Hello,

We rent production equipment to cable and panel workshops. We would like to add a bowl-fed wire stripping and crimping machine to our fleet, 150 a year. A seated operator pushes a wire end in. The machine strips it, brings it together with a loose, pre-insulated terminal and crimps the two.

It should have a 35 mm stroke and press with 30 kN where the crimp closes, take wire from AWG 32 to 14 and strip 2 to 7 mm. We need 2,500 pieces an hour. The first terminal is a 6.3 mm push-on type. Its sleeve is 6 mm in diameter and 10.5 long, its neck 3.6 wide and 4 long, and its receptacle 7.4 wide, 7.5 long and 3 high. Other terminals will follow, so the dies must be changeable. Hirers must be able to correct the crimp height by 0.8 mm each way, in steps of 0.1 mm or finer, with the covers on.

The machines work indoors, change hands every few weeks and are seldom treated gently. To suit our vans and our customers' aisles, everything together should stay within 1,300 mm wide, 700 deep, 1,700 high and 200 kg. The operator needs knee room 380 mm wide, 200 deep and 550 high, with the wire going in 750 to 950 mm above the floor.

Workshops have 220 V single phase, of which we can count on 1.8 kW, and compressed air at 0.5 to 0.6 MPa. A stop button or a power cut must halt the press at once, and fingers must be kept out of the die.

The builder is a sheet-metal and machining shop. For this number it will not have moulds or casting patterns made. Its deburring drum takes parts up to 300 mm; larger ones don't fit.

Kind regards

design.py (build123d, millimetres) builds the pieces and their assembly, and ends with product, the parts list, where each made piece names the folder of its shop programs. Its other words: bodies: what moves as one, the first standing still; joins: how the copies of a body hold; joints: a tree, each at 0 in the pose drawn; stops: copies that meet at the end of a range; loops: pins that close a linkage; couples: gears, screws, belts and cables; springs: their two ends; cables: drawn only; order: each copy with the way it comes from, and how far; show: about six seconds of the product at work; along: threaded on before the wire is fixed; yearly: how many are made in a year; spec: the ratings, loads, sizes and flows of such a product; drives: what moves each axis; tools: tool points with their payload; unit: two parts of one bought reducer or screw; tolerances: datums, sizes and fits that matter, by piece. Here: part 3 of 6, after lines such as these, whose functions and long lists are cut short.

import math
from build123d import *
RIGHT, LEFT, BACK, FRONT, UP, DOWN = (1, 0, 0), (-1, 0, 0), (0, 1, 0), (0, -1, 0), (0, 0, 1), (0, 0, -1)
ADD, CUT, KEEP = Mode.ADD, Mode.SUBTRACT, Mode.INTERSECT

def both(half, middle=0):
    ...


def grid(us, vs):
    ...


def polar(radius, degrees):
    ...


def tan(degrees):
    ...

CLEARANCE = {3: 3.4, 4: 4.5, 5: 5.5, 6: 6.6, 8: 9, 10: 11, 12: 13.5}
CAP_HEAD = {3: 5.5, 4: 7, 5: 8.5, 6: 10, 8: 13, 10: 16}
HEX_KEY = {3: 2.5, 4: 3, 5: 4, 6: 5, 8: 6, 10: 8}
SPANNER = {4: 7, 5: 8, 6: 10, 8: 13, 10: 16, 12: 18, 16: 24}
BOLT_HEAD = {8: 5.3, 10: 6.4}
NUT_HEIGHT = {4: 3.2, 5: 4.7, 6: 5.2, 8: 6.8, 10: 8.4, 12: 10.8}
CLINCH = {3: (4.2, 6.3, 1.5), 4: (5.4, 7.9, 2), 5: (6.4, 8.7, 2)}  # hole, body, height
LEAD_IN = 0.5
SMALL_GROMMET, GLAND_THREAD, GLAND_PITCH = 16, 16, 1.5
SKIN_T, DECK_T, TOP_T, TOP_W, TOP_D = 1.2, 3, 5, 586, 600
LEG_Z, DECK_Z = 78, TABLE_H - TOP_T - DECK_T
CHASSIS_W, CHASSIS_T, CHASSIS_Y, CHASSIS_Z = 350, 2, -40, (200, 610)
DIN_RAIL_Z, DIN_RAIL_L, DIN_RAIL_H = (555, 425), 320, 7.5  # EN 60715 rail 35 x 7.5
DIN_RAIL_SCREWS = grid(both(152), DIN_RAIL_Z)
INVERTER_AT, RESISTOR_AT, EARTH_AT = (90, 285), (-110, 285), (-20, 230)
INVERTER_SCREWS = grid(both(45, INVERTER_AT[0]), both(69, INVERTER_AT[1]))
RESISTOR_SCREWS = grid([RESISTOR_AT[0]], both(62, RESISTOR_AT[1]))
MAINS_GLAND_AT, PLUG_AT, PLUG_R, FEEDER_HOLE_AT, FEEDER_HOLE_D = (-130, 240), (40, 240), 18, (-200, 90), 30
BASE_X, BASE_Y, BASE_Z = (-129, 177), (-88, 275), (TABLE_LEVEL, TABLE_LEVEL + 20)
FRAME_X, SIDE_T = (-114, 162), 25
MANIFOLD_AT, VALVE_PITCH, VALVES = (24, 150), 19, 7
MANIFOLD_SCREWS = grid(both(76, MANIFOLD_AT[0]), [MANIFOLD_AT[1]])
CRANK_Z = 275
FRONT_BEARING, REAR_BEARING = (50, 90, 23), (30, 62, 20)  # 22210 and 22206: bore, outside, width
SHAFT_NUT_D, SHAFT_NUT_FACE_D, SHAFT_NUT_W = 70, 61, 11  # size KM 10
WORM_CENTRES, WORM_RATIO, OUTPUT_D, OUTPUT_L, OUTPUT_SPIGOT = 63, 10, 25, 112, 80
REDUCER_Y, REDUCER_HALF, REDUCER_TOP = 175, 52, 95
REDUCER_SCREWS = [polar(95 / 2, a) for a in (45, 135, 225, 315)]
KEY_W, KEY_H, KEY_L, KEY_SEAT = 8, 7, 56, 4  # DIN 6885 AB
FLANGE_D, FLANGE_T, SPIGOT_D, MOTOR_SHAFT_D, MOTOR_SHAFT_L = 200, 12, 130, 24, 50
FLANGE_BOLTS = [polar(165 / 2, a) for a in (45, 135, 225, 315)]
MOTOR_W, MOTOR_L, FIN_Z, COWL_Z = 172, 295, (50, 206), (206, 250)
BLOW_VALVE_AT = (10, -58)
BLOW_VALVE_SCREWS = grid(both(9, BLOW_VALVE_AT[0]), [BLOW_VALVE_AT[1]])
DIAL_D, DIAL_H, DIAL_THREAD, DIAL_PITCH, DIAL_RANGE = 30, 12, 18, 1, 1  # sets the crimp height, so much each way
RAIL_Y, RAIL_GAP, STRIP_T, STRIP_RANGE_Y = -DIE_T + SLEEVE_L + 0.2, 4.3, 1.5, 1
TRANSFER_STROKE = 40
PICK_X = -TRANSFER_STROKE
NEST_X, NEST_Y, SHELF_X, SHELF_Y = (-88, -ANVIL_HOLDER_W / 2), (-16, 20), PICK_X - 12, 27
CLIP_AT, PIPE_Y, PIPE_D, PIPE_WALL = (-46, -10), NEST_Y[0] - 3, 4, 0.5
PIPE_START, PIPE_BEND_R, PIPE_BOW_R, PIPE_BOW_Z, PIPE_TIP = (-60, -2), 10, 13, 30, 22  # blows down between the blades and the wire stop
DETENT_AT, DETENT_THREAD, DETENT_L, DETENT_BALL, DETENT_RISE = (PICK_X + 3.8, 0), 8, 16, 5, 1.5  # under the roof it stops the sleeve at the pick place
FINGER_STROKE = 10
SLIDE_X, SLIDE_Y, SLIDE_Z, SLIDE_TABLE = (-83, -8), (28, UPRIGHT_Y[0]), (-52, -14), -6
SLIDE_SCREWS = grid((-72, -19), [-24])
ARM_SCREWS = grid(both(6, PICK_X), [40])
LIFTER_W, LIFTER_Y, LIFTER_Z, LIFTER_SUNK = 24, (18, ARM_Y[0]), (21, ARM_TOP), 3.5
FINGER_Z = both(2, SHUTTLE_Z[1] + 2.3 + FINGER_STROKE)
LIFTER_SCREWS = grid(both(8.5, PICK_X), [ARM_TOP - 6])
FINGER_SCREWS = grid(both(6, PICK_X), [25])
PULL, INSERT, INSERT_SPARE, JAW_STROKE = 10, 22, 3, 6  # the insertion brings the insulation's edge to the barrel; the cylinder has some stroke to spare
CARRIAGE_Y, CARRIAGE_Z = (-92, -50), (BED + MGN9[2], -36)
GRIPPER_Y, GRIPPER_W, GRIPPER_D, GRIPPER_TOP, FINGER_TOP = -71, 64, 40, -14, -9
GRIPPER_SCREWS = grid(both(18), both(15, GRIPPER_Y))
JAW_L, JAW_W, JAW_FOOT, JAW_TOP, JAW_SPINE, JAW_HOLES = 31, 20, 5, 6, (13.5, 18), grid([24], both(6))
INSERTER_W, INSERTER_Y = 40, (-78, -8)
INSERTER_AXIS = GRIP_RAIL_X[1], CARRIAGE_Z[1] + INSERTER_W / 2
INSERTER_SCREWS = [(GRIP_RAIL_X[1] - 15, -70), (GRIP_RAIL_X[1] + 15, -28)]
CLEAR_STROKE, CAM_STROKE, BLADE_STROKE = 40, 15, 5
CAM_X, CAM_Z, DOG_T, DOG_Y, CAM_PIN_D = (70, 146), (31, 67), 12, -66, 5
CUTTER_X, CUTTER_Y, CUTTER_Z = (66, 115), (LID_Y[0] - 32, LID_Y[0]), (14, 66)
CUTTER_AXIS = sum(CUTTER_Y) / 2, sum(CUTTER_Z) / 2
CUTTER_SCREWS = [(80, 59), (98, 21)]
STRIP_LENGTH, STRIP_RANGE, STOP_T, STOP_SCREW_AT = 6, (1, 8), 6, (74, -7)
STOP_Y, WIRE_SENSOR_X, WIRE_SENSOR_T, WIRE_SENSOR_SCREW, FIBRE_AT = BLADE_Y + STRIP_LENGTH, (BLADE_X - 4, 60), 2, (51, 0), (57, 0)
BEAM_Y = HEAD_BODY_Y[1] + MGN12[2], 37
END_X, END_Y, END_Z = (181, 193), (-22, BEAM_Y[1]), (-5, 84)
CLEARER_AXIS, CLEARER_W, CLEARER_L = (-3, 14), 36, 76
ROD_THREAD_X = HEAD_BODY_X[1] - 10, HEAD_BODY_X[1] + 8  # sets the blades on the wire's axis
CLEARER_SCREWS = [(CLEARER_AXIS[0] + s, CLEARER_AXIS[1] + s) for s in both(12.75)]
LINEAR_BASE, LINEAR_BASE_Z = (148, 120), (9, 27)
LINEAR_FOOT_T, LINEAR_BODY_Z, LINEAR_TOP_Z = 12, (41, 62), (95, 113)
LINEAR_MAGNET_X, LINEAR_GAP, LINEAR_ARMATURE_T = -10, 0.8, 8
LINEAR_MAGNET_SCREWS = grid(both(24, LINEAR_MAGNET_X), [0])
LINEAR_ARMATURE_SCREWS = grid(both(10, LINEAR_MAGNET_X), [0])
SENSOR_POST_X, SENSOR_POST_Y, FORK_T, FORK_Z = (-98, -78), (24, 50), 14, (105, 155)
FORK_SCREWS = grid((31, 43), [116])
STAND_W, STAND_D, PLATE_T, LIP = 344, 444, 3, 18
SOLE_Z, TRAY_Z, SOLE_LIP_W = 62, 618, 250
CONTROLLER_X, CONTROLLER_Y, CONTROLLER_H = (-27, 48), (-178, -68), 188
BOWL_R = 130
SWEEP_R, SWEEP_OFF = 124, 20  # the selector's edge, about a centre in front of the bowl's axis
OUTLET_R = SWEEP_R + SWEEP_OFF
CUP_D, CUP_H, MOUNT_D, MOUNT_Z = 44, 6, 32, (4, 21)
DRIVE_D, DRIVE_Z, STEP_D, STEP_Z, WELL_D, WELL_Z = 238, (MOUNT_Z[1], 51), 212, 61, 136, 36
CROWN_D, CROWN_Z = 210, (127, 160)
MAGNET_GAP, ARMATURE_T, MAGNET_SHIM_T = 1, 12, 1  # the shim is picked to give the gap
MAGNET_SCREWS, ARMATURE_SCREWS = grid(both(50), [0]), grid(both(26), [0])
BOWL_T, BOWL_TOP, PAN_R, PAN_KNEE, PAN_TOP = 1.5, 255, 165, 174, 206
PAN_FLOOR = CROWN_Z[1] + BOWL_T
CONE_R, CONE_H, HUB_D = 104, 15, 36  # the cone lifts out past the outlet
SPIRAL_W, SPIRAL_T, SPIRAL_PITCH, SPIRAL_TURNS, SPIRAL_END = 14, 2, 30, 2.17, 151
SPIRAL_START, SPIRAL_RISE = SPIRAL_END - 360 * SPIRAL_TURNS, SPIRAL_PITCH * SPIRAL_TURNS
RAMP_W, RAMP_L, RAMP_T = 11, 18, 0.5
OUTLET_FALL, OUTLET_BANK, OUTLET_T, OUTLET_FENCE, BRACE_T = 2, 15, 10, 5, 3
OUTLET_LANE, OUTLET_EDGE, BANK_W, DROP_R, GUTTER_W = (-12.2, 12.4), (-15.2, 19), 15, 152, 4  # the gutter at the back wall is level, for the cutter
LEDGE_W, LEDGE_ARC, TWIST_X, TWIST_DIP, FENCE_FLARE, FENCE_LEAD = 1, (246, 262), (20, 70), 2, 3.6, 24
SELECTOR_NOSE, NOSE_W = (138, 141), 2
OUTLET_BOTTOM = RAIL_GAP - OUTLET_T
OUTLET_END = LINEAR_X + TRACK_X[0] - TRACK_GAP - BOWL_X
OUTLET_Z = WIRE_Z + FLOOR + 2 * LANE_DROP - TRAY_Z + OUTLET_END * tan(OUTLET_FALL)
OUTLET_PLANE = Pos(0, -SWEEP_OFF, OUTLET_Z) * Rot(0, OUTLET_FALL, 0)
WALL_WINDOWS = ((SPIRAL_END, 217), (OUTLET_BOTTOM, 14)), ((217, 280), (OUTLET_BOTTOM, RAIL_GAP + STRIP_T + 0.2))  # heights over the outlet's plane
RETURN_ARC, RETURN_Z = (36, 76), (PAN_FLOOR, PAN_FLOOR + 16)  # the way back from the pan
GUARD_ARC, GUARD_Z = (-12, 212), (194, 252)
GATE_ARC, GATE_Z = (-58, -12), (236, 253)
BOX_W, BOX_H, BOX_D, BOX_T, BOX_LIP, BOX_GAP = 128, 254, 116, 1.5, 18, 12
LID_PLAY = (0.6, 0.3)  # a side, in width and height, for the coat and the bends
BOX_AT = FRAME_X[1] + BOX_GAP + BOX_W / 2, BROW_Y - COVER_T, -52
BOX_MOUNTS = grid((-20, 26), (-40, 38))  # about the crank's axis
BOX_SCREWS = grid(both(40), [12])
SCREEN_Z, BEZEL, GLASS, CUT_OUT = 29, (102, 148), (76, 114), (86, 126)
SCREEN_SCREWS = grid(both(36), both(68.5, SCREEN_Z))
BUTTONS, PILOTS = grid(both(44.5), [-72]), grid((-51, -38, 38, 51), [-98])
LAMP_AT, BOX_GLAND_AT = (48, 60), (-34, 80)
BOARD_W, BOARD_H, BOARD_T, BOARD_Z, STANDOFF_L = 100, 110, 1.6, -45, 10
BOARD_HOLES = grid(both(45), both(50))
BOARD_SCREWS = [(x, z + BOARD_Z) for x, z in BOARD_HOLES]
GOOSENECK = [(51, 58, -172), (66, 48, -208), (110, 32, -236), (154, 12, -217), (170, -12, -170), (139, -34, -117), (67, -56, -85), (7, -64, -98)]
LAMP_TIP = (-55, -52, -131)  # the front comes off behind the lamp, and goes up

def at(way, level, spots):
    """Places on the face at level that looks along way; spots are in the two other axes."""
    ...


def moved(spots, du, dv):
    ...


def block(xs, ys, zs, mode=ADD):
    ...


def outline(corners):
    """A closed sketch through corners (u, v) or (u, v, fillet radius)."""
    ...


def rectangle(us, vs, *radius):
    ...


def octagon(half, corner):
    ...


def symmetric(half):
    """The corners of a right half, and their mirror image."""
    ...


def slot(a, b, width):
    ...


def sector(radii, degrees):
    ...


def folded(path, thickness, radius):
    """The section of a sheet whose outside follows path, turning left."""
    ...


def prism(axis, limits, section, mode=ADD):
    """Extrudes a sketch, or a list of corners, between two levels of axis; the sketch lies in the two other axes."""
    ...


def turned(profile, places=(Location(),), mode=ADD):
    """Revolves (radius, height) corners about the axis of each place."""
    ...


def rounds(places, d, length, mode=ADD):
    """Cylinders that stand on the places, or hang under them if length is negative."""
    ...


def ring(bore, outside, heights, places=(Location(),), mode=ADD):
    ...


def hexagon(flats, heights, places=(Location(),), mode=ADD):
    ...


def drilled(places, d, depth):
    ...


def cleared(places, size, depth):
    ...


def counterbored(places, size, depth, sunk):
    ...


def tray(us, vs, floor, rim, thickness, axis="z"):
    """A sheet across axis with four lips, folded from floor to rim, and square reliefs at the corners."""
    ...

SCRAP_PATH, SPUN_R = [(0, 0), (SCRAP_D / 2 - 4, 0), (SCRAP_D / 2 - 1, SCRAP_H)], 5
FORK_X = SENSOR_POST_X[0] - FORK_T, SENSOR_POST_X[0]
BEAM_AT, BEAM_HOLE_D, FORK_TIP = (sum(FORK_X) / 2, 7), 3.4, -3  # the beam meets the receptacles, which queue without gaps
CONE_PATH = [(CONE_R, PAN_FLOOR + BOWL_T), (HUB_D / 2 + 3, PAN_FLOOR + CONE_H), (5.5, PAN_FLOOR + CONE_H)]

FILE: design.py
def make_bowl_floor():
    with BuildPart() as floor:
        turned(folded(CONE_PATH, BOWL_T, SPUN_R))
    return floor.part


def make_bowl_hub():
    with BuildPart() as hub:
        ring(CLEARANCE[10], HUB_D, (0, CONE_H - BOWL_T))
    return hub.part


def make_bowl_wall():
    through = both(5, BOWL_R)
    with BuildPart() as wall:
        ring(2 * (BOWL_R - BOWL_T), 2 * BOWL_R, (PAN_FLOOR, BOWL_TOP))
        prism("z", RETURN_Z, sector(through, RETURN_ARC), CUT)
        for arc, (low, high) in WALL_WINDOWS:
            with BuildPart(mode=CUT):
                prism("z", (PAN_FLOOR, BOWL_TOP), sector(through, arc))
                with Locations(OUTLET_PLANE * Pos(0, 0, (low + high) / 2)):
                    Box(4 * BOWL_R, 4 * BOWL_R, high - low, mode=KEEP)
    return wall.part


SPIRAL_R = BOWL_R - BOWL_T - SPIRAL_W / 2


def make_spiral():
    with BuildPart() as spiral:
        path = Helix(SPIRAL_PITCH, SPIRAL_RISE, SPIRAL_R, mode=Mode.PRIVATE)
        with BuildSketch(Plane(path @ 0, x_dir=RIGHT, z_dir=path % 0)):
            Rectangle(SPIRAL_W, SPIRAL_T)
        sweep(path=path, is_frenet=True)
    return spiral.part


RAMP = Rot(0, 0, SPIRAL_START) * Pos(SPIRAL_R, -RAMP_L, PAN_FLOOR) * Rot(math.degrees(math.asin((SPIRAL_T - RAMP_T) / RAMP_L)), 0, 0)


def make_ramp():
    """Leads from the pan's floor on to the spiral."""
    with BuildPart() as ramp:
        block(both(RAMP_W / 2), (0, RAMP_L), (0, RAMP_T))
    return ramp.part


def make_pan_guard():
    r, fall = PAN_R + BOWL_T, 28
    with BuildPart() as guard:
        prism("z", GUARD_Z, sector((r, r + BOWL_T), GUARD_ARC))
        prism("y", both(2 * r), [(r + 4, GUARD_Z[1]), (-r - 4, GUARD_Z[1]), (-r - 4, GUARD_Z[1] - fall)], CUT)
    return guard.part


def make_rim_plate():
    with BuildPart() as plate:
        prism("z", GATE_Z, sector((BOWL_R, BOWL_R + BOWL_T), GATE_ARC))
    return plate.part


def over_outlet(x, height):
    """The level over the tray of a point at this height over the outlet's plane."""
    return OUTLET_Z + height / math.cos(math.radians(OUTLET_FALL)) - x * tan(OUTLET_FALL)


def outward(*widths):
    return [SWEEP_R + u for u in widths]


def straight(*widths):
    """Where these widths lie in y, along the outlet's straight."""
    return [-SWEEP_R - u for u in widths]


def outlet_plan():
    (back, front), (wide, narrow), ledge, brim = OUTLET_EDGE, LEDGE_ARC, *outward(LEDGE_W, BANK_W)
    with BuildSketch(mode=Mode.PRIVATE) as plan:
        add(sector(outward(back, BANK_W), (120, narrow)))
        add(outline([polar(ledge, narrow), polar(brim, wide), polar(PAN_R, wide), polar(PAN_R, narrow)]), mode=CUT)
        with Locations((0, SWEEP_OFF)):  # about the bowl's axis
            Circle(DROP_R, mode=KEEP)  # what drops off falls inside the pan's rim
            add(sector((BOWL_R / 2, PAN_R), (90, SPIRAL_END + 0.3)), mode=CUT)
        add(sector(outward(back, LEDGE_W), (narrow, 270)))
        add(outline(rectangle((0, TWIST_X[0]), straight(LEDGE_W, back))))
        add(outline(rectangle((TWIST_X[0], OUTLET_END), straight(front, back))))
    return plan.sketch


def make_outlet_floor():
    (back, _), front, (start, end), top, bank = OUTLET_LANE, OUTLET_EDGE[1], TWIST_X, RAIL_GAP + 1, tan(OUTLET_BANK)
    foot = back + GUTTER_W
    room = lambda across, slope, *widths: [*((*across(u), max(u, foot) * slope) for u in widths), (*across(widths[-1]), top), (*across(widths[0]), top)]
    with BuildPart() as floor:
        prism("z", (OUTLET_BOTTOM, RAIL_GAP), outlet_plan())
        revolve(Rot(0, 0, 120) * (Plane.XZ * outline(room(outward, bank, back, foot, BANK_W + 1))), Axis.Z, 150, mode=CUT)
        prism("x", (0, start), room(straight, bank, back, foot, LEDGE_W), CUT)
        loft([Plane.YZ.offset(x) * outline(room(straight, slope, foot, LEDGE_W)) for x, slope in ((start, bank), (end, 0))], ruled=True, mode=CUT)
        for widths, dip in ((back, foot), foot * bank), ((LEDGE_W, front), -TWIST_DIP):
            prism("y", straight(*widths), [(start, dip), (end, 0), (end, top), (start, top)], CUT)
        prism("x", (end, OUTLET_END), room(straight, 0, back, front), CUT)
    return floor.part


def make_selector():
    (start, full), back, levels = SELECTOR_NOSE, OUTLET_EDGE[0], (RAIL_GAP, RAIL_GAP + STRIP_T)
    with BuildPart() as selector:
        prism("z", levels, sector(outward(back, 0), (start, 270)))
        block((0, OUTLET_END), straight(back, 0), levels)
        prism("z", levels, [polar(SWEEP_R - NOSE_W, start), polar(SWEEP_R, full), polar(PAN_R, full), polar(PAN_R, start)], CUT)
    return selector.part


def make_outlet_brace():
    """Between the pan's rim and the outlet, which would whip without it."""
    left, right = both(9, math.sqrt(PAN_R**2 - OUTLET_R**2))
    under = lambda x: (x, over_outlet(x, OUTLET_BOTTOM))
    with BuildPart() as brace:
        prism("y", both(BRACE_T / 2, -OUTLET_R), [(left, PAN_TOP), (right, PAN_TOP), under(right), under(left)])
    return brace.part


def make_outlet_fence():
    start, (mouth, lane_edge, outside) = TWIST_X[1], straight(OUTLET_LANE[1] + FENCE_FLARE, OUTLET_LANE[1], OUTLET_EDGE[1])
    with BuildPart() as fence:
        prism("z", (0, OUTLET_FENCE), [(start, outside), (OUTLET_END, outside), (OUTLET_END, lane_edge), (start + FENCE_LEAD, lane_edge), (start, mouth)])
    return fence.part


# ------------------------------------------------------------------ control box
BOX_MOUNT_HOLES = moved(BOX_MOUNTS, -BOX_AT[1], -BOX_AT[2])


def make_box_body():
    x, z = BOX_W / 2, BOX_H / 2
    with BuildPart() as body:
        tray(both(x), both(z), BOX_D, 4, BOX_T, "y")
        cleared(at(LEFT, -x, BOX_MOUNT_HOLES), 6, BOX_T)
        drilled(at(RIGHT, x, BOX_MOUNT_HOLES), 9, BOX_T)  # for the hex key
        drilled(at(UP, z, BOX_SCREWS) + at(DOWN, -z, BOX_SCREWS), CLINCH[3][0], BOX_T)
        drilled(at(DOWN, -z, [LAMP_AT]), 10.5, BOX_T)
        drilled(at(DOWN, -z, [BOX_GLAND_AT]), GLAND_THREAD + 0.5, BOX_T)
        drilled(at(BACK, BOX_D, BOARD_SCREWS), 4.2, BOX_T)
    return body.part


def make_box_front():
    x, z = BOX_W / 2 + BOX_T + LID_PLAY[0], BOX_H / 2 + BOX_T + LID_PLAY[1]
    with BuildPart() as front:
        tray(both(x), both(z), 0, BOX_LIP, BOX_T, "y")
        prism("y", (0, BOX_T), rectangle(both(CUT_OUT[0] / 2 + 0.5), both(CUT_OUT[1] / 2 + 0.5, SCREEN_Z), 1), CUT)
        cleared(at(FRONT, 0, SCREEN_SCREWS) + at(UP, z, BOX_SCREWS) + at(DOWN, -z, BOX_SCREWS), 3, BOX_T)
        drilled(at(FRONT, 0, BUTTONS), 16.2, BOX_T)
        drilled(at(FRONT, 0, PILOTS), 8, BOX_T)
    return front.part


def make_interface_board():
    with BuildPart() as board:
        prism("z", (0, BOARD_T), rectangle(both(BOARD_W / 2), both(BOARD_H / 2)))
        drilled(at(UP, BOARD_T, BOARD_HOLES), 3.2, BOARD_T)
    return board.part


# ------------------------------------------------------------------ bought: fasteners
HERE = [Location()]


def shank(size, length):
    tip = min(0.12 * size, 0.6)
    return [(0, -length), (size / 2 - tip, -length), (size / 2, tip - length)]


def make_screw(standard, size, length):
    r, key, top = size / 2, HEX_KEY[size], size
    with BuildPart() as screw:
        if standard == "ISO4762":
            turned([*shank(size, length), (r, 0), (CAP_HEAD[size] / 2, 0), (CAP_HEAD[size] / 2, 0.9 * size), (CAP_HEAD[size] / 2 - 0.1 * size, size), (0, size)])
        elif standard == "ISO7380":
            key, top = 0.62 * size, 0.55 * size
            turned([*shank(size, length), (r, 0), (0.95 * size, 0), (0.95 * size, 0.08 * size), (0.75 * size, 0.35 * size), (0.4 * size, top), (0, top)])
        elif standard == "ISO10642":
            key, top = 0.62 * size, 0
            turned([*shank(size, length), (r, -0.62 * size), (1.12 * size, 0), (0, 0)])
        else:
            turned([*shank(size, length), (r, 0), (0, 0)])
            hexagon(SPANNER[size], (0, BOLT_HEAD[size]))
        if standard != "ISO4017":
            hexagon(key, (top - 0.45 * size, top), mode=CUT)
    return screw.part


def make_nut(size, height=None, flats=None):
    height, flats = height or NUT_HEIGHT[size], flats or SPANNER[size]
    with BuildPart() as nut:
        hexagon(flats, (0, height))
        turned([(size / 2, 0), (flats / 2, 0), (flats, 0.3 * flats), (flats, height - 0.3 * flats) if height > 0.6 * flats else (flats, 0.3 * flats + 0.1), (flats / 2, height), (size / 2, height)], mode=KEEP)
    return nut.part


def make_grommet(hole, sheet, blind=False):
    """For a sheet that lies under z = 0."""
    r, lip, barb, bore = hole / 2, 2, 1, 0 if blind else hole / 2 - 3
    with BuildPart() as grommet:
        turned([(bore, lip), (r + lip, lip), (r + lip, 0), (r, 0), (r, -sheet), (r + barb, -sheet), (r, -sheet - 3), (bore, -sheet - 3)])
    return grommet.part


def make_box_spacer():
    with BuildPart() as spacer:
        hexagon(SPANNER[6], (0, BOX_GAP))
        rounds(HERE, 6, -10)
        drilled(at(UP, BOX_GAP, [(0, 0)]), 6, 9.5)
    return spacer.part


def make_dome_nut():
    with BuildPart() as nut:
        hexagon(SPANNER[10], (0, 8))
        turned([(0, 8), (7.6, 8), (7.6, 20, 7.5), (0, 20)])
        rounds(HERE, 10, 12, CUT)
    return nut.part


def make_ring(bore, outside, height):
    with BuildPart() as part:
        ring(bore, outside, (0, height))
    return part.part


def make_pin(d, length, sign=1):
    c = d / 10 if sign > 0 else 0.6
    with BuildPart() as pin:
        turned([(r, sign * z) for r, z in ((0, 0), (d / 2 - c, 0), (d / 2, c), (d / 2, length - c), (d / 2 - c, length), (0, length))])
    return pin.part


def make_clinch_nut(size):
    r, (hole, body, height) = size / 2, CLINCH[size]
    with BuildPart() as nut:
        turned([(r, -0.9), (hole / 2, -0.9), (hole / 2, 0), (body / 2, 0), (body / 2, height), (r, height)])
    return nut.part


def make_gland():
    with BuildPart() as gland:
        hexagon(19, (0, 3.5))
        turned([(0, -8), (8, -8), (8, 3.5), (7.6, 3.5), (7.6, 5.5), (10.6, 5.5), (10.6, 19), (7.6, 25), (0, 25)])
        drilled(at(UP, 25, [(0, 0)]), 10, 33)
    return gland.part


def make_shaft_nut():
    bore, r = FRONT_BEARING[0] / 2, SHAFT_NUT_D / 2
    with BuildPart() as nut:
        turned([(bore, 0), (SHAFT_NUT_FACE_D / 2, 0), (r, 2), (r, SHAFT_NUT_W), (bore, SHAFT_NUT_W)])
        with PolarLocations(r, 4):
            Box(5, 6, 2 * SHAFT_NUT_W, mode=CUT)
    return nut.part


def make_key():
    with BuildPart() as key:
        prism("z", (0, KEY_H), slot((0, (KEY_W - KEY_L) / 2), (0, 0), KEY_W))
        block(both(KEY_W / 2), (0, KEY_L / 2), (0, KEY_H))
    return key.part

def make_bearing_ring(sizes, outer):
    """The outer ring with its seals, or the inner ring with its two rows of rollers."""
    bore, outside, width = sizes
    b, o, c, wall = bore / 2, outside / 2, 1, (outside - bore) / 10
    with BuildPart() as race:
        if outer:
            turned([(b + wall + 0.3, 0.5), (o - wall, 0.5), (o - wall, 0), (o - c, 0), (o, c), (o, width - c), (o - c, width), (o - wall, width), (o - wall, width - 0.5), (b + wall + 0.3, width - 0.5),
                    (b + wall + 0.3, width - 1.5), (o - wall, width - 1.5), (o - wall, 1.5), (b + wall + 0.3, 1.5)])
        else:
            turned([(b + c, 0), (b + wall, 0), (b + wall, width), (b + c, width), (b, width - c), (b, c)])
            for z in 1.55, width / 2 + 0.5:
                rounds(at(UP, z, [polar((b + o) / 2 - 0.03, a) for a in range(0, 360, 30)]), o - b - 2 * wall + 0.02, width / 2 - 2.05)
    return race.part


# ------------------------------------------------------------------ bought: motor, about the middle of its flange face
STATOR_D, STATOR_BORE, STATOR_Z, MOTOR_BEARING = 130, 80, (75, 175), (25, 52, 15)
MOTOR_BEARING_Z = (8, 196)
TERMINAL_X, TERMINAL_W, TERMINAL_Z = (58, 112), 100, (60, 162)
BRAKE_D, BRAKE_Z, DISC_D, DISC_Z, FAN_Z = 125, (FIN_Z[1] + 9, 255), 96, (222, 229), (258, 280)  # under the cowl
RELEASE_Z, RELEASE_D, RELEASE_R, RELEASE_LIFT, RELEASE_GRIP = 234, 8, 135, 6, (16, 30)  # the brake's hand lever, behind the motor


def make_motor_frame():
    half, neck = MOTOR_W / 2, STATOR_D / 2 + 5
    with BuildPart() as frame:
        prism("z", FIN_Z, octagon(half, 34))
        for turn in range(0, 360, 90):  # grooves between the fins
            for u in range(-45, 46, 15):
                prism("z", FIN_Z, Rot(0, 0, turn) * outline(rectangle(both(5, u), (math.sqrt(neck**2 - (abs(u) - 5 if u else 0) ** 2) + 2, half))), CUT)
        turned([(0, -3.5), (SPIGOT_D / 2, -3.5), (SPIGOT_D / 2, 0), (FLANGE_D / 2, 0), (FLANGE_D / 2, FLANGE_T), (neck - 6, FLANGE_T, 4), (neck - 6, 22), (neck + 2, 28), (neck + 2, FIN_Z[1]), (45, FIN_Z[1]), (35, FIN_Z[1] + 9), (0, FIN_Z[1] + 9)])
        for turn in 0, 90:
            prism("z", (28, FIN_Z[0]), Rot(0, 0, turn) * outline(rectangle(both(half - 2), both(38), 6)))
        for turn in range(0, 360, 90):
            drilled(on(Rot(0, 0, turn), FRONT, 2 - half, grid(range(-30, 31, 15), [33])), 7, 10)  # vents
            turned([(0, 0), (5, 0), (5, 2), (3, 3.5), (0, 3.5)], on(Rot(0, 0, turn + 45), FRONT, -(2 * half - 34) / math.sqrt(2), [(0, COWL_Z[0] - 7)]))  # the cowl's screws
        block(both(6), (-FLANGE_D / 2, 6 - FLANGE_D / 2), (FLANGE_T - 6, FLANGE_T), CUT)
        prism("x", TERMINAL_X, rectangle(both(TERMINAL_W / 2), TERMINAL_Z, 8))
        prism("x", (TERMINAL_X[1] - 4, TERMINAL_X[1]), rectangle(both(TERMINAL_W / 2 + 2), (TERMINAL_Z[0] - 2, TERMINAL_Z[1] + 2), 10))  # the lid's flange
        prism("y", both(TERMINAL_W / 2 - 4), [(TERMINAL_X[1], TERMINAL_Z[0] + 3), (TERMINAL_X[1] + 10, TERMINAL_Z[0] + 14), (TERMINAL_X[1] + 10, TERMINAL_Z[1] - 24), (TERMINAL_X[1], TERMINAL_Z[1] - 16)])
        for place in at(FRONT, -TERMINAL_W / 2, grid([92], (86, 135))):
            turned([(0, 0), (14, 0), (14, 3), (12, 5), (6, 5), (6, 2), (0, 2)], [place])  # blind plugs
        turned([(0, 0), (12, 0), (12, 5), (10, 5), (10, 18), (0, 18)], at(BACK, TERMINAL_W / 2, grid([92], (86, 135))))  # glands of motor and brake
        block((TERMINAL_X[0] + 20, TERMINAL_X[1] - 3), both(TERMINAL_W / 2 - 6), (TERMINAL_Z[0] + 6, TERMINAL_Z[1] - 6), CUT)
        bore, seat, (low, high) = MOTOR_BEARING[0] / 2 + 1, MOTOR_BEARING[1] / 2, MOTOR_BEARING_Z
        turned([(0, -3.5), (bore, -3.5), (bore, low), (seat, low), (seat, 34), (STATOR_D / 2, 34), (STATOR_D / 2, high), (seat, high), (seat, high + 15), (bore, high + 15), (bore, 220), (0, 220)], mode=CUT)
        cleared(at(UP, FLANGE_T, FLANGE_BOLTS), 10, FLANGE_T)
    return frame.part


def make_motor_stator():
    r, bore = STATOR_D / 2, STATOR_BORE / 2
    with BuildPart() as stator:
        ring(STATOR_BORE, STATOR_D, STATOR_Z)
        for zs in (STATOR_Z[0] - 18, STATOR_Z[0]), (STATOR_Z[1], STATOR_Z[1] + 18):  # winding heads
            turned(rectangle((bore + 3, r - 5), zs, 5))
    return stator.part


def make_motor_rotor():
    end, seat, core, (low, high) = MOTOR_SHAFT_D / 2 - 0.01, MOTOR_BEARING[0] / 2, STATOR_BORE / 2 - 0.3, MOTOR_BEARING_Z
    with BuildPart() as rotor:
        turned([(0, -MOTOR_SHAFT_L), (end - 1, -MOTOR_SHAFT_L), (end, 1 - MOTOR_SHAFT_L), (end, 0), (seat, 0), (seat, low + 15), (15, low + 15), (15, STATOR_Z[0]), (core, STATOR_Z[0]), (core, STATOR_Z[1]),
                (15, STATOR_Z[1]), (15, high), (seat, high), (seat, FAN_Z[0]), (61, FAN_Z[0]), (61, FAN_Z[0] + 3), (18, FAN_Z[0] + 6), (18, FAN_Z[1]), (0, FAN_Z[1])])
        rounds(at(UP, DISC_Z[0], [(0, 0)]), DISC_D, DISC_Z[1] - DISC_Z[0])  # the brake's disc
        block((end - 4, end + 3), both(3.98), (5 - MOTOR_SHAFT_L, -8))  # key
        with Locations((0, 0, sum(FAN_Z) / 2)), PolarLocations(42, 8):  # fan blades
            Box(38, 2, FAN_Z[1] - FAN_Z[0])
    return rotor.part


def make_motor_brake():
    """Drawn released; without current its springs clamp the disc, unless the lever is held up."""
    grip_d, grip_l = RELEASE_GRIP
    with BuildPart() as brake:
        ring(MOTOR_BEARING[0] + 5, BRAKE_D, BRAKE_Z)
        rounds(at(BACK, RELEASE_R, [(0, RELEASE_Z)]), RELEASE_D, DISC_D / 2 - RELEASE_R)
        rounds(at(BACK, RELEASE_R, [(0, RELEASE_Z)]), grip_d, -grip_l)
        ring(MOTOR_BEARING[0], DISC_D + 6, (DISC_Z[0] - 0.2, DISC_Z[1] + 0.2), mode=CUT)
    return brake.part


def make_motor_cowl():
    half = MOTOR_W / 2 + 3
    with BuildPart() as cowl:
        prism("z", COWL_Z, octagon(half, 36))
        prism("z", (COWL_Z[0], COWL_Z[1] - 2), octagon(half - 4, 35), CUT)
        drilled(at(UP, COWL_Z[1], [(0, 0)]), 144, 2)
        prism("y", (BRAKE_D / 2, half), slot((0, COWL_Z[0]), (0, RELEASE_Z + RELEASE_LIFT), RELEASE_D + 2), CUT)  # for the brake's lever
    return cowl.part


def make_motor_grille():
    with BuildPart() as grille:
        turned(folded([(75, COWL_Z[1]), (68, MOTOR_L), (0, MOTOR_L)], 2.5, 12))
        block(both(80), both(80), (COWL_Z[1] - 5, COWL_Z[1]), CUT)
        with Locations((0, 0, COWL_Z[1] + 20)), PolarLocations(70, 12, 15):
            Box(20, 26, 22, mode=CUT)
        with Locations((0, 0, MOTOR_L)), PolarLocations(36, 12):
            Box(30, 6, 8, mode=CUT)
    return grille.part


def make_motor_plate():
    with BuildPart() as plate:
        prism("y", (-MOTOR_W / 2 - 1, -MOTOR_W / 2), rectangle(both(25), (83, 172), 3))
    return plate.part


# ------------------------------------------------------------------ bought: worm reducer, about the middle of its output
WHEEL_R, HUB_R, WORM_R, WORM_HEAD = 50, 22.5, 12.4, (40, 88)
WHEEL_BEARING, WORM_BEARING = (45, 75, 16), (20, 47, 14)
WHEEL_BEARING_Y, WORM_BEARING_Z = (-38, 22), -62
WORM = [Pos(WORM_CENTRES, 0, 0)]
OUTPUT = at(BACK, 0, [(0, 0)])


def make_reducer_case():
    with BuildPart() as case:
        prism("y", both(34), rectangle((-72, 40), both(72), 12))
        for z in range(-60, 61, 15):  # cooling ribs
            block((-72, -66), both(26), both(4, z), CUT)
        turned([(0, -OUTPUT_L / 2), (OUTPUT_SPIGOT / 2 - 0.02, -OUTPUT_L / 2), (OUTPUT_SPIGOT / 2 - 0.02, -REDUCER_HALF), (56, -REDUCER_HALF), (56, REDUCER_HALF), (0, REDUCER_HALF)], OUTPUT)
        flange = REDUCER_TOP - FLANGE_T
        turned([(0, -72), (39, -72), (39, flange - 8), (48, flange), (FLANGE_D / 2, flange), (FLANGE_D / 2, REDUCER_TOP), (0, REDUCER_TOP)], WORM)
        seat, lip = WHEEL_BEARING[1] / 2, HUB_R + 0.3
        turned([(0, -60), (lip, -60), (lip, -38), (seat, -38), (seat, -20), (WHEEL_R + 3, -20), (WHEEL_R + 3, 20), (seat, 20), (seat, 38), (lip, 38), (lip, 60), (0, 60)], OUTPUT, CUT)
        turned([(0, WORM_BEARING_Z - 4), (15, WORM_BEARING_Z - 4), (15, WORM_BEARING_Z), (WORM_BEARING[1] / 2, WORM_BEARING_Z), (WORM_BEARING[1] / 2, 60), (20.2, 60), (20.2, WORM_HEAD[1] + 0.1), (16.5, WORM_HEAD[1] + 0.1), (16.5, REDUCER_TOP - 4), (SPIGOT_D / 2 + 0.02, REDUCER_TOP - 4), (SPIGOT_D / 2 + 0.02, REDUCER_TOP), (0, REDUCER_TOP)], WORM, CUT)
        drilled(at(FRONT, -REDUCER_HALF, REDUCER_SCREWS), 8, 14)
        drilled(at(UP, REDUCER_TOP, moved(FLANGE_BOLTS, WORM_CENTRES, 0)), 10, FLANGE_T)
    return case.part


def make_worm_wheel():
    end = OUTPUT_L / 2
    with BuildPart() as wheel:
        turned([(OUTPUT_D / 2 + LEAD_IN, -end), (HUB_R, -end), (HUB_R, -22), (27, -22), (27, -8), (40, -8), (40, -15), (WHEEL_R, -15), (WHEEL_R, 15), (40, 15), (40, 8), (27, 8), (27, 22), (HUB_R, 22), (HUB_R, end), (OUTPUT_D / 2, end), (OUTPUT_D / 2, LEAD_IN - end)], OUTPUT)
        block(both(KEY_W / 2), both(end), (0, OUTPUT_D / 2 + KEY_H - KEY_SEAT + 0.3), CUT)
    return wheel.part


def make_worm():
    seat, (low, high), bore, floor = WORM_BEARING[0] / 2, WORM_HEAD, MOTOR_SHAFT_D / 2, REDUCER_TOP - MOTOR_SHAFT_L
    with BuildPart() as worm:
        turned([(0, WORM_BEARING_Z), (seat, WORM_BEARING_Z), (seat, WORM_BEARING_Z + 14), (WORM_R, WORM_BEARING_Z + 14), (WORM_R, low), (20, low), (20, high), (bore + LEAD_IN, high), (bore, high - LEAD_IN), (bore, floor), (0, floor)])
        block((0, bore + 3.3), both(4), (floor, high), CUT)
    return worm.part


# ------------------------------------------------------------------ bought: guides and air parts
def make_rail(sizes, length, holes):
    """Along x, standing on z = 0, with a ball groove in each flank."""
    width, height = sizes[:2]
    with BuildPart() as rail:
        prism("x", both(length / 2), symmetric([(width / 2, 0), (width / 2, height - 3), (width / 2 - 1, height - 2), (width / 2, height - 1), (width / 2, height)]))
        turned([(0, 0), (3, 0), (3, -sizes[8]), (1.75, -sizes[8]), (1.75, -height), (0, -height)], at(UP, height, grid(holes, [0])), CUT)
    return rail.part


def rail_block_holes(sizes):
    return at(UP, sizes[2], grid(both(sizes[6] / 2), both(sizes[5] / 2)))


def make_rail_block(sizes):
    width, height, top, across, length = sizes[:5]
    flank = width / 2 + 0.03
    with BuildPart() as runner:
        block(both(length / 2), both(across / 2), (2, top))
        prism("x", both(length / 2), symmetric([(flank, 0), (flank, height - 3), (flank - 1, height - 2), (flank, height - 1), (flank, height + 0.3)]), CUT)
        drilled(rail_block_holes(sizes), 3, sizes[7])
    return runner.part


def barrel(place, bore, length, rod):
    """The room of a cylinder whose rod leaves through the face at place."""
    turned([(0, 0), (rod / 2 + 0.03, 0), (rod / 2 + 0.03, -8), (bore / 2, -8), (bore / 2, -8 - length), (0, -8 - length)], place, CUT)


def piston(place, bore, inside, rod, out, thickness=10):
    """A piston, inside from the end of its stroke, whose rod stands out of the face at place."""
    r, face = bore / 2 - 0.03, -8 - inside
    turned([(0, face - thickness), (r, face - thickness), (r, face), (rod / 2, face), (rod / 2, out), (0, out)], place)


def flow_controls(places, length=24, d=11):
    """Screwed-in flow controls with push-in ends."""
    turned([(0, 0), (0.35 * d, 0), (0.35 * d, 3), (d / 2, 3), (d / 2, 0.55 * length), (0.3 * d, 0.55 * length), (0.3 * d, 0.7 * length), (0.42 * d, 0.7 * length), (0.42 * d, length), (0, length)], places)


CUTTER_FACE = at(RIGHT, CUTTER_X[1], [CUTTER_AXIS])
CUTTER_PORTS = grid((77, 104), [CUTTER_AXIS[0]])
INSERTER_FACE = at(BACK, INSERTER_Y[1], [INSERTER_AXIS])
INSERTER_PORTS = grid((-66, -44, -22), [INSERTER_AXIS[1]])
CLEARER_FACE = at(LEFT, END_X[1], [CLEARER_AXIS])
CLEARER_PORTS = grid((END_X[1] + 14, END_X[1] + CLEARER_L - 12), [CLEARER_AXIS[0]])
LIFTER_FACE = at(DOWN, LIFTER_Z[0], [(PICK_X, sum(LIFTER_Y) / 2)])
LIFTER_PORTS = grid(both(4.5, PICK_X - 3), [sum(LIFTER_Y) / 2])
SLIDE_FACE = at(RIGHT, SLIDE_X[1], [(sum(SLIDE_Y) / 2, -40)])
SLIDE_PORTS = grid([sum(SLIDE_Y) / 2], (-44, -32))
GRIPPER_PORTS, PINION_R = grid(both(7, GRIPPER_Y), [-27]), 3.5


def make_cutter_cylinder():
    with BuildPart() as body:
        prism("x", CUTTER_X, rectangle(CUTTER_Y, CUTTER_Z, 2))
        for z in both(10, CUTTER_AXIS[1]):  # reed switch grooves
            block(CUTTER_X, (CUTTER_Y[0], CUTTER_Y[0] + 2), both(2, z), CUT)
        barrel(CUTTER_FACE, 25, CAM_STROKE + 10, 10)
        counterbored(at(FRONT, CUTTER_Y[0], CUTTER_SCREWS), 4, CUTTER_Y[1] - CUTTER_Y[0], 7)
        flow_controls(at(UP, CUTTER_Z[1], CUTTER_PORTS), 30, 16)
    return body.part


def make_cutter_rod():
    with BuildPart() as rod:
        piston(CUTTER_FACE, 25, 0, 10, CAM_X[1] - DOG_T - CUTTER_X[1])
        drilled(at(RIGHT, CAM_X[1] - DOG_T, [CUTTER_AXIS]), 5, 11)
    return rod.part


def make_insert_cylinder():
    xs, zs = both(INSERTER_W / 2, INSERTER_AXIS[0]), both(INSERTER_W / 2, INSERTER_AXIS[1])
    with BuildPart() as body:
        prism("y", INSERTER_Y, rectangle(xs, zs, 3))
        block(xs, (INSERTER_Y[0], INSERTER_Y[0] + 1), both(1.5, zs[1] - 10), CUT)
        barrel(INSERTER_FACE, 20, PULL + INSERT + INSERT_SPARE + 20, 10)
        counterbored(at(UP, zs[1], INSERTER_SCREWS), 4, INSERTER_W, 6)
        flow_controls(at(RIGHT, xs[1], INSERTER_PORTS), 48, 20)
    return body.part


def make_insert_rod():
    with BuildPart() as rod:
        piston(INSERTER_FACE, 20, PULL, 10, BEAM_Y[0] - INSERTER_Y[1], 20)
        drilled(at(BACK, BEAM_Y[0], [INSERTER_AXIS]), 5, 12)
    return rod.part


def make_clearing_cylinder():
    xs, ys, zs = (END_X[1], END_X[1] + CLEARER_L), both(CLEARER_W / 2, CLEARER_AXIS[0]), both(CLEARER_W / 2, CLEARER_AXIS[1])
    with BuildPart() as body:
        prism("x", xs, rectangle(ys, zs, 3))
        block(xs, (ys[0], ys[0] + 3), both(2, CLEARER_AXIS[1]), CUT)
        barrel(CLEARER_FACE, 20, CLEAR_STROKE + 10, 10)
        drilled(at(LEFT, xs[0], CLEARER_SCREWS), 5, 12)
        flow_controls(at(DOWN, zs[0], CLEARER_PORTS), 18, 12)
        flow_controls(at(RIGHT, xs[1], [(CLEARER_AXIS[0], CLEARER_AXIS[1] - 8)]), 18, 10)
    return body.part


def make_clearing_rod():
    with BuildPart() as rod:
        piston(CLEARER_FACE, 20, CLEAR_STROKE, 10, END_X[1] - ROD_THREAD_X[1])
        rounds(at(LEFT, ROD_THREAD_X[1], [CLEARER_AXIS]), 6, ROD_THREAD_X[1] - ROD_THREAD_X[0])
    return rod.part


def slide_way(play):
    y, top = sum(SLIDE_Y) / 2, SLIDE_Z[1]
    return [(y + u, v) for u, v in symmetric([(4 + play, top - 4 - play), (2 + play, top + play)])]


def make_slide_body():
    with BuildPart() as body:
        block(SLIDE_X, SLIDE_Y, SLIDE_Z)
        prism("x", SLIDE_X, slide_way(0.04), CUT)
        barrel(SLIDE_FACE, 10, TRANSFER_STROKE + 10, 4)
        counterbored(at(FRONT, SLIDE_Y[0], SLIDE_SCREWS), 4, SLIDE_Y[1] - SLIDE_Y[0], 5)
        flow_controls(at(LEFT, SLIDE_X[0], SLIDE_PORTS), 10, 8)
    return body.part


def make_slide_table():
    ys, end = (SLIDE_Y[0], SLIDE_Y[1] - 1), (SLIDE_X[1] + 1, SLIDE_X[1] + 7)
    with BuildPart() as table:
        block((SLIDE_X[0], end[1]), ys, (SLIDE_Z[1] + 0.04, SLIDE_TABLE))
        prism("x", SLIDE_X, slide_way(0.04)[1:3] + slide_way(0)[3:] + slide_way(0)[:1])
        block(end, ys, (SLIDE_Z[0] + 4, SLIDE_TABLE))
        piston(SLIDE_FACE, 10, TRANSFER_STROKE, 4, 1)
        drilled(at(UP, SLIDE_TABLE, ARM_SCREWS), 3, 6)
    return table.part


def make_lifter_body():
    with BuildPart() as body:
        block(both(LIFTER_W / 2, PICK_X), LIFTER_Y, LIFTER_Z)
        barrel(LIFTER_FACE, 8, FINGER_STROKE + 6, 4)
        drilled(at(DOWN, LIFTER_Z[0], grid(both(8, PICK_X), [sum(LIFTER_Y) / 2])), 3.06, FINGER_STROKE + 9)
        counterbored(at(FRONT, LIFTER_Y[0], LIFTER_SCREWS), 3, LIFTER_Y[1] - LIFTER_Y[0], LIFTER_SUNK)
        flow_controls(at(UP, LIFTER_Z[1], LIFTER_PORTS), 12, 8)
    return body.part


def make_lifter_plate():
    with BuildPart() as plate:
        block(both(LIFTER_W / 2, PICK_X), (LIFTER_Y[0], LIFTER_Y[1] - 0.5), (FINGER_Z[1], LIFTER_Z[0] - 0.5))
        piston(LIFTER_FACE, 8, FINGER_STROKE, 4, 0.5, 6)
        rounds(at(UP, LIFTER_Z[0] - 0.5, grid(both(8, PICK_X), [sum(LIFTER_Y) / 2])), 3, FINGER_STROKE + 8.5)
        drilled(at(DOWN, FINGER_Z[1], FINGER_SCREWS), 3, 5)
    return plate.part


def make_gripper_body():
    x = GRIPPER_W / 2
    with BuildPart() as body:
        block(both(x), both(GRIPPER_D / 2, GRIPPER_Y), (CARRIAGE_Z[1], GRIPPER_TOP))
        prism("x", both(x + 1), [(GRIPPER_Y + u, GRIPPER_TOP + v) for u, v in symmetric([(7.04, -4.04), (4.04, 0)])], CUT)
        block(both(x - 3), both(7, GRIPPER_Y), (GRIPPER_TOP - 12, GRIPPER_TOP - 4), CUT)  # room of the racks
        drilled(at(UP, GRIPPER_TOP - 12, [(0, GRIPPER_Y)]), 4.06, 4)
        counterbored(at(UP, GRIPPER_TOP, GRIPPER_SCREWS), 3, GRIPPER_TOP - CARRIAGE_Z[1], 8)
        flow_controls(at(LEFT, -x, GRIPPER_PORTS), 14, 9)
    return body.part


def make_gripper_finger():
    """The right finger, open, about the gripper's middle."""
    xs = JAW_STROKE, GRIPPER_W / 2
    with BuildPart() as finger:
        prism("x", xs, symmetric([(7, GRIPPER_TOP - 4), (4, GRIPPER_TOP), (4, GRIPPER_TOP + 0.5)]))
        block((JAW_SPINE[0], xs[1]), both(JAW_W / 2), (GRIPPER_TOP + 0.5, FINGER_TOP))
        block((JAW_STROKE + 2, JAW_STROKE + 8), (PINION_R + 0.1, 6.9), (GRIPPER_TOP - 8, GRIPPER_TOP - 4))
        block((-10, 20), (PINION_R + 0.1, 6.9), (GRIPPER_TOP - 11.9, GRIPPER_TOP - 6))  # rack
        drilled(at(UP, FINGER_TOP, JAW_HOLES), 3, FINGER_TOP - GRIPPER_TOP)
    return finger.part


def make_gripper_pinion():
    with BuildPart() as pinion:
        turned([(0, -15.9), (2, -15.9), (2, -11.9), (PINION_R, -11.9), (PINION_R, -4.1), (0, -4.1)], [Pos(0, GRIPPER_Y, GRIPPER_TOP)])
    return pinion.part


VALVE_X = [MANIFOLD_AT[0] + VALVE_PITCH * (k - VALVES // 2) for k in range(VALVES)]
VALVE_PORT_Y, VALVE_TOP = both(9, MANIFOLD_AT[1] - 3), BASE_Z[1] + 48
BLOW_PORTS, BLOW_PORT_Z = grid([FRAME_X[0] - 12], both(7, BLOW_VALVE_AT[0])), CRANK_Z + BLOW_VALVE_AT[1] - 30


def make_valve_bank():
    floor, y = BASE_Z[1], MANIFOLD_AT[1]
    with BuildPart() as bank:
        block(both(82, MANIFOLD_AT[0]), both(26, y), (floor, floor + 18))
        for x in VALVE_X:
            block(both(9, x), (y - 28, y + 22), (floor + 18, VALVE_TOP - 8))
            block(both(7.5, x), (y + 22, y + 50), (floor + 20, VALVE_TOP - 4))
        flow_controls(at(UP, VALVE_TOP - 8, grid(VALVE_X, VALVE_PORT_Y)), 8, 9)
        cleared(at(UP, floor + 18, MANIFOLD_SCREWS), 5, 18)
    return bank.part


def make_blow_valve():
    y, z = BLOW_VALVE_AT
    with BuildPart() as valve:
        block((FRAME_X[0] - 20, FRAME_X[0]), both(14, y), (z - 18, z + 6))
        prism("z", (z + 6, z + 30), rectangle((FRAME_X[0] - 23, FRAME_X[0] - 1), both(12, y), 3))
        flow_controls(at(DOWN, z - 18, BLOW_PORTS), 12, 10)
        cleared(at(LEFT, FRAME_X[0] - 20, BLOW_VALVE_SCREWS), 3, 20)
    return valve.part


def make_dump_valve():
    """About the middle of its back, which lies on x = 0; the silencer hangs under it."""
    with BuildPart() as valve:
        block((-30, 0), both(20), both(18))
        prism("z", (18, 52), rectangle((-28, -4), both(14), 3))
        turned([(0, -46), (7, -46), (7, -22), (5, -22), (5, -18), (0, -18)], at(UP, 0, [(-16, 0)]))
        flow_controls(at(FRONT, -20, [(-20, 0)]) + at(BACK, 20, [(-20, 0)]), 14, 13)
        drilled(at(RIGHT, 0, grid(both(14), [0])), 4, 10)
    return valve.part


def make_regulator():
    """About the middle of its bracket, which lies on x = 0."""
    with BuildPart() as regulator:
        block((0, 6), both(22), both(10))
        block((6, 46), both(20), both(20))
        turned([(0, -95), (4, -95), (4, -85), (17, -78), (17, -20), (0, -20)], at(UP, 0, [(28, 0)]))
        turned([(0, 20), (17, 20), (17, 30), (14, 30), (14, 58), (0, 58)], at(UP, 0, [(28, 0)]))
        rounds(at(RIGHT, 46, [(0, 0)]), 38, 14)
        flow_controls(at(FRONT, -20, [(28, 0)]) + at(BACK, 20, [(28, 0)]), 18, 15)
        drilled(at(LEFT, 0, grid(both(14), [0])), 4, 10)
    return regulator.part


# ------------------------------------------------------------------ bought: feet, mounts and magnets
def make_caster_body():
    with BuildPart() as body:
        turned([(0, 16), (30, 16), (34, 22), (34, 64), (26, 72), (26, LEG_Z), (6, LEG_Z), (6, LEG_Z + 20), (0, LEG_Z + 20)])
        prism("y", both(19), [(10, 22), (52, 14, 8), (58, 40, 8), (30, 70), (10, 70)])
        block((22, 70), both(13), (0, 56), CUT)
        rounds(at(UP, 36, [(0, 0)]), 54, 26, CUT)
        for turn in 105, 180, 255:
            prism("z", (38, 60), sector((20, 40), both(26, turn)), CUT)
        rounds(at(UP, 16, [(0, 0)]), 16, 20, CUT)
    return body.part


def make_caster_pad():
    with BuildPart() as pad:
        turned([(0, 0), (27, 0, 4), (27, 14), (8, 14), (8, 36), (19, 36), (19, 52), (0, 52)])
        block((21.5, 30), both(14), (0, 14), CUT)
    return pad.part


def make_caster_knob():
    with BuildPart() as knob:
        rounds(at(UP, 52, [(0, 0)]), 42, 10)
    return knob.part


def make_caster_wheel():
    with BuildPart() as wheel:
        turned([(0, -13), (10, -13), (10, -12), (24, -12, 3), (24, 12, 3), (10, 12), (10, 13), (0, 13)], at(BACK, 0, [(47, 28)]))
    return wheel.part


def make_foot():
    with BuildPart() as foot:
        turned([(0, 0), (40, 0), (40, 8), (34, 15), (14, 24), (6, 24), (6, SOLE_Z + 22), (0, SOLE_Z + 22)])
    return foot.part


def make_bowl_mount():
    with BuildPart() as mount:
        rounds(at(UP, MOUNT_Z[0], [(0, 0)]), MOUNT_D, MOUNT_Z[1] - MOUNT_Z[0])
        rounds(at(UP, -14, [(0, 0)]), 8, MOUNT_Z[1] + 24)
    return mount.part


def make_linear_mount():
    with BuildPart() as mount:
        rounds(HERE, 28, LINEAR_BASE_Z[0])
        rounds(HERE, 5, -TOP_T)
        drilled(at(UP, LINEAR_BASE_Z[0], [(0, 0)]), 5, 6)
    return mount.part


def magnet(middle, floor, top, core, ears, size):
    """An E core with its coil, on a foot with two screw holes."""
    length, width = core
    block(both(abs(ears[1][0] - middle) + size + 1, middle), both(width / 2 - 4), (floor, floor + size))
    block(both(length / 2, middle), both(width / 2), (floor + size, top))
    prism("z", (floor + 0.35 * (top - floor), top - 3), rectangle(both(length / 3, middle), both(width / 2 + 8), 6))
    cleared(at(UP, floor + size, ears), size, size)


def make_bowl_magnet():
    with BuildPart() as part:
        magnet(0, WELL_Z + MAGNET_SHIM_T, CROWN_Z[0] - ARMATURE_T - MAGNET_GAP, (76, 44), MAGNET_SCREWS, 6)
    return part.part


def make_bowl_armature():
    bottom = CROWN_Z[0] - ARMATURE_T
    with BuildPart() as part:
        block(both(38), both(22), (bottom, CROWN_Z[0]))
        counterbored(at(DOWN, bottom, ARMATURE_SCREWS), 6, ARMATURE_T, 7)
    return part.part


def make_linear_magnet():
    with BuildPart() as part:
        magnet(LINEAR_MAGNET_X, LINEAR_BODY_Z[1], LINEAR_TOP_Z[0] - LINEAR_ARMATURE_T - LINEAR_GAP, (36, 24), LINEAR_MAGNET_SCREWS, 4)
    return part.part


def make_linear_armature():
    with BuildPart() as part:
        block(both(18, LINEAR_MAGNET_X), both(12), (LINEAR_TOP_Z[0] - LINEAR_ARMATURE_T, LINEAR_TOP_Z[0]))
        drilled(at(UP, LINEAR_TOP_Z[0], LINEAR_ARMATURE_SCREWS), 4, LINEAR_ARMATURE_T)
    return part.part


# ------------------------------------------------------------------ bought: electrics
def make_din_rail():
    """Its outer face lies on y = 0."""
    half = [(-DIN_RAIL_H, 13.5), (-1, 13.5), (-1, 17.5), (0, 17.5), (0, 12.5), (1 - DIN_RAIL_H, 12.5)]
    with BuildPart() as rail:
        prism("x", both(DIN_RAIL_L / 2), half + [(y, -z) for y, z in reversed(half)])
        cleared(at(BACK, 1 - DIN_RAIL_H, [(x, 0) for x, _ in DIN_RAIL_SCREWS[::2]]), 4, 1)
    return rail.part


def make_din_device(width, height, depth):
    """A stepped case with terminal shoulders, clipped on the rail at y = 0."""
    half = [(0, 17.5), (-1, 17.5), (-1, 17), (-3, 17.6), (-3, 19), (9, 19), (9, 20), (-3, 20), (-3, height / 2), (0.6 * depth, height / 2), (0.6 * depth, height / 2 - 12), (depth, height / 2 - 12)]
    with BuildPart() as device:
        prism("x", both(width / 2), half + [(y, -z) for y, z in reversed(half)])
    return device.part


def make_inverter():
    x, z = INVERTER_AT
    with BuildPart() as inverter:
        block(both(52, x), (CHASSIS_Y, CHASSIS_Y + 4), both(76, z))
        block(both(52, x), (CHASSIS_Y + 4, CHASSIS_Y + 130), both(62, z))
        for dx in range(-42, 43, 12):  # heat sink
            block(both(4, x + dx), (CHASSIS_Y + 8, CHASSIS_Y + 45), both(62, z), CUT)
        block(both(28, x), (CHASSIS_Y + 130, CHASSIS_Y + 136), (z, z + 50))
        cleared(at(BACK, CHASSIS_Y + 4, INVERTER_SCREWS), 4, 4)
    return inverter.part


def make_brake_resistor():
    x, z = RESISTOR_AT
    with BuildPart() as resistor:
        block(both(20, x), (CHASSIS_Y, CHASSIS_Y + 4), both(70, z))
        block(both(20, x), (CHASSIS_Y + 4, CHASSIS_Y + 22), both(54, z))
        cleared(at(BACK, CHASSIS_Y + 4, RESISTOR_SCREWS), 4, 4)
    return resistor.part


def make_fan():
    """Its mounting face lies on z = 0."""
    with BuildPart() as fan:
        prism("z", (-25, 0), rectangle(both(46), both(46), 5))
        ring(36, 88, (-25, 0), mode=CUT)
        with Locations((0, 0, -12)), PolarLocations(31, 7):
            Box(28, 16, 1.5, rotation=(35, 0, 0))
        drilled(at(UP, 0, grid(both(41.25), both(41.25))), 4, 12)
    return fan.part


def make_main_switch():
    """The wall's inner face lies on z = 0; the handle stands outside."""
    with BuildPart() as switch:
        block(both(24), both(24), (-60, 0))
        rounds(HERE, 8, 14)
        drilled(at(UP, 0, grid(both(18), both(18))), 4, 12)
    return switch.part


def make_mains_plug():
    """Lies on the floor along x, its cord's end at x = 0."""
    with BuildPart() as plug:
        turned([(0, 0), (7, 0), (9, 20), (PLUG_R, 28), (PLUG_R, 55), (0, 55)], at(RIGHT, 0, [(0, PLUG_R)]))
        rounds(at(RIGHT, 55, grid(both(9.5), [PLUG_R])), 4.8, 19)
    return plug.part


def make_switch_handle():
    with BuildPart() as handle:
        rounds(at(UP, SKIN_T + 1, [(0, 0)]), 36, 10)
        block(both(5), both(18), (SKIN_T + 11, SKIN_T + 26))
        rounds(HERE, 8, 14, CUT)
    return handle.part


def make_button(thread, bezel, head, height, behind):
    """A panel button; the panel's face lies on z = 0."""
    with BuildPart() as button:
        turned([(0, -behind), (thread / 2 - 1, -behind), (thread / 2 - 1, -16), (thread / 2, -16), (thread / 2, 0), (bezel / 2, 0), (bezel / 2, 2), (0.35 * bezel, 3), (0.35 * bezel, 0.6 * height), (head / 2, 0.6 * height), (head / 2, height, 1), (0, height)])
    return button.part


def make_wire_sensor():
    """The wire's end meets its face, so that even AWG 32 starts the cycle with no force."""
    with BuildPart() as head:
        block(WIRE_SENSOR_X, (STOP_Y, STOP_Y + WIRE_SENSOR_T), both(STOP_T / 2))
        rounds(at(BACK, STOP_Y + WIRE_SENSOR_T, [FIBRE_AT]), 3, STOP_T + 1)  # the fibre's sleeve, which also keeps it from turning
        cleared(at(FRONT, STOP_Y, [WIRE_SENSOR_SCREW]), 3, WIRE_SENSOR_T)
    return head.part


def make_tube_clip():
    xs = both(4, CLIP_AT[0])
    with BuildPart() as clip:
        block(xs, (NEST_Y[0] - 1, NEST_Y[0]), (CLIP_AT[1] - 4, PIPE_START[1]))
        ring(PIPE_D, PIPE_D + 1.9, xs, at(RIGHT, 0, [(PIPE_Y, PIPE_START[1])]))
        cleared(at(FRONT, NEST_Y[0] - 1, [CLIP_AT]), 3, 1)
    return clip.part


def make_pilot_lamp():
    with BuildPart() as lamp:
        turned([(0, -18), (3.95, -18), (3.95, -6), (4.4, -BOX_T - 0.1), (3.95, -BOX_T - 0.1), (3.95, 0), (5.5, 0), (5.5, 1.5), (3, 3.5), (0, 4)])
    return lamp.part


def make_touch_panel():
    with BuildPart() as panel:
        prism("y", (-6, 0), rectangle(both(BEZEL[0] / 2), both(BEZEL[1] / 2, SCREEN_Z), 6))
        block(both(CUT_OUT[0] / 2), (0, 30), both(CUT_OUT[1] / 2, SCREEN_Z))
        block(both(GLASS[0] / 2), (-6, -4), both(GLASS[1] / 2, SCREEN_Z), CUT)
        drilled(at(BACK, 0, SCREEN_SCREWS), 3, 5)
    return panel.part


def make_touch_glass():
    with BuildPart() as glass:
        block(both(GLASS[0] / 2), (-5, -4), both(GLASS[1] / 2, SCREEN_Z))
    return glass.part


def make_lamp():
    foot, neck_end = (*LAMP_AT, -BOX_H / 2), Vector(GOOSENECK[-1])
    aim = (Vector(LAMP_TIP) - neck_end).normalized()
    with BuildPart() as lamp:
        turned([(0, -14), (5, -14), (7, -12), (7, 0), (5, 0), (5, 10), (0, 10)], [Pos(foot)])
        with BuildLine():
            path = Spline((*LAMP_AT, foot[2] - 14), *GOOSENECK, tangents=(DOWN, aim))
        with BuildSketch(Plane(path @ 0, z_dir=DOWN)):
            Circle(4)
        sweep()
        turned([(0, -1), (5, -1), (13, 24), (14, 70), (12, 70), (12, 66), (0, 66)], [Plane(neck_end, z_dir=aim).location])
    return lamp.part


def make_barrel_sensor(d, length):
    """A threaded barrel under its face at z = 0."""
    with BuildPart() as sensor:
        turned([(0, 0), (d / 2, 0), (d / 2, -length), (0, -length)])
    return sensor.part


def make_detent():
    with BuildPart() as plunger:
        rounds(HERE, DETENT_THREAD, -DETENT_L)
        with Locations((0, 0, DETENT_RISE - DETENT_BALL / 2)):
            Sphere(DETENT_BALL / 2)
        hexagon(4, (-DETENT_L, 3 - DETENT_L), mode=CUT)
    return plunger.part


def make_dial_screw():
    length = (DIAL_D - DIAL_THREAD) / 2
    with BuildPart() as screw:
        turned([*shank(4, length), (2, 0), (0, 0)])
        hexagon(2, (-2.5, 0), mode=CUT)
    return screw.part


def make_fork_sensor():
    (low, high), spine = FORK_Z, (SENSOR_POST_Y[0], SENSOR_POST_Y[1])
    with BuildPart() as fork:
        prism("x", FORK_X, [(FORK_TIP, low), (spine[1], low), (spine[1], high), (FORK_TIP, high), (FORK_TIP, high - 11), (spine[0], high - 11), (spine[0], low + 14), (FORK_TIP, low + 14)])
        cleared(at(LEFT, FORK_X[0], FORK_SCREWS), 4, FORK_T)
    return fork.part


CONTROLLER_TOP = TRAY_Z - PLATE_T
CONTROLLER_MIDDLE = sum(CONTROLLER_X) / 2
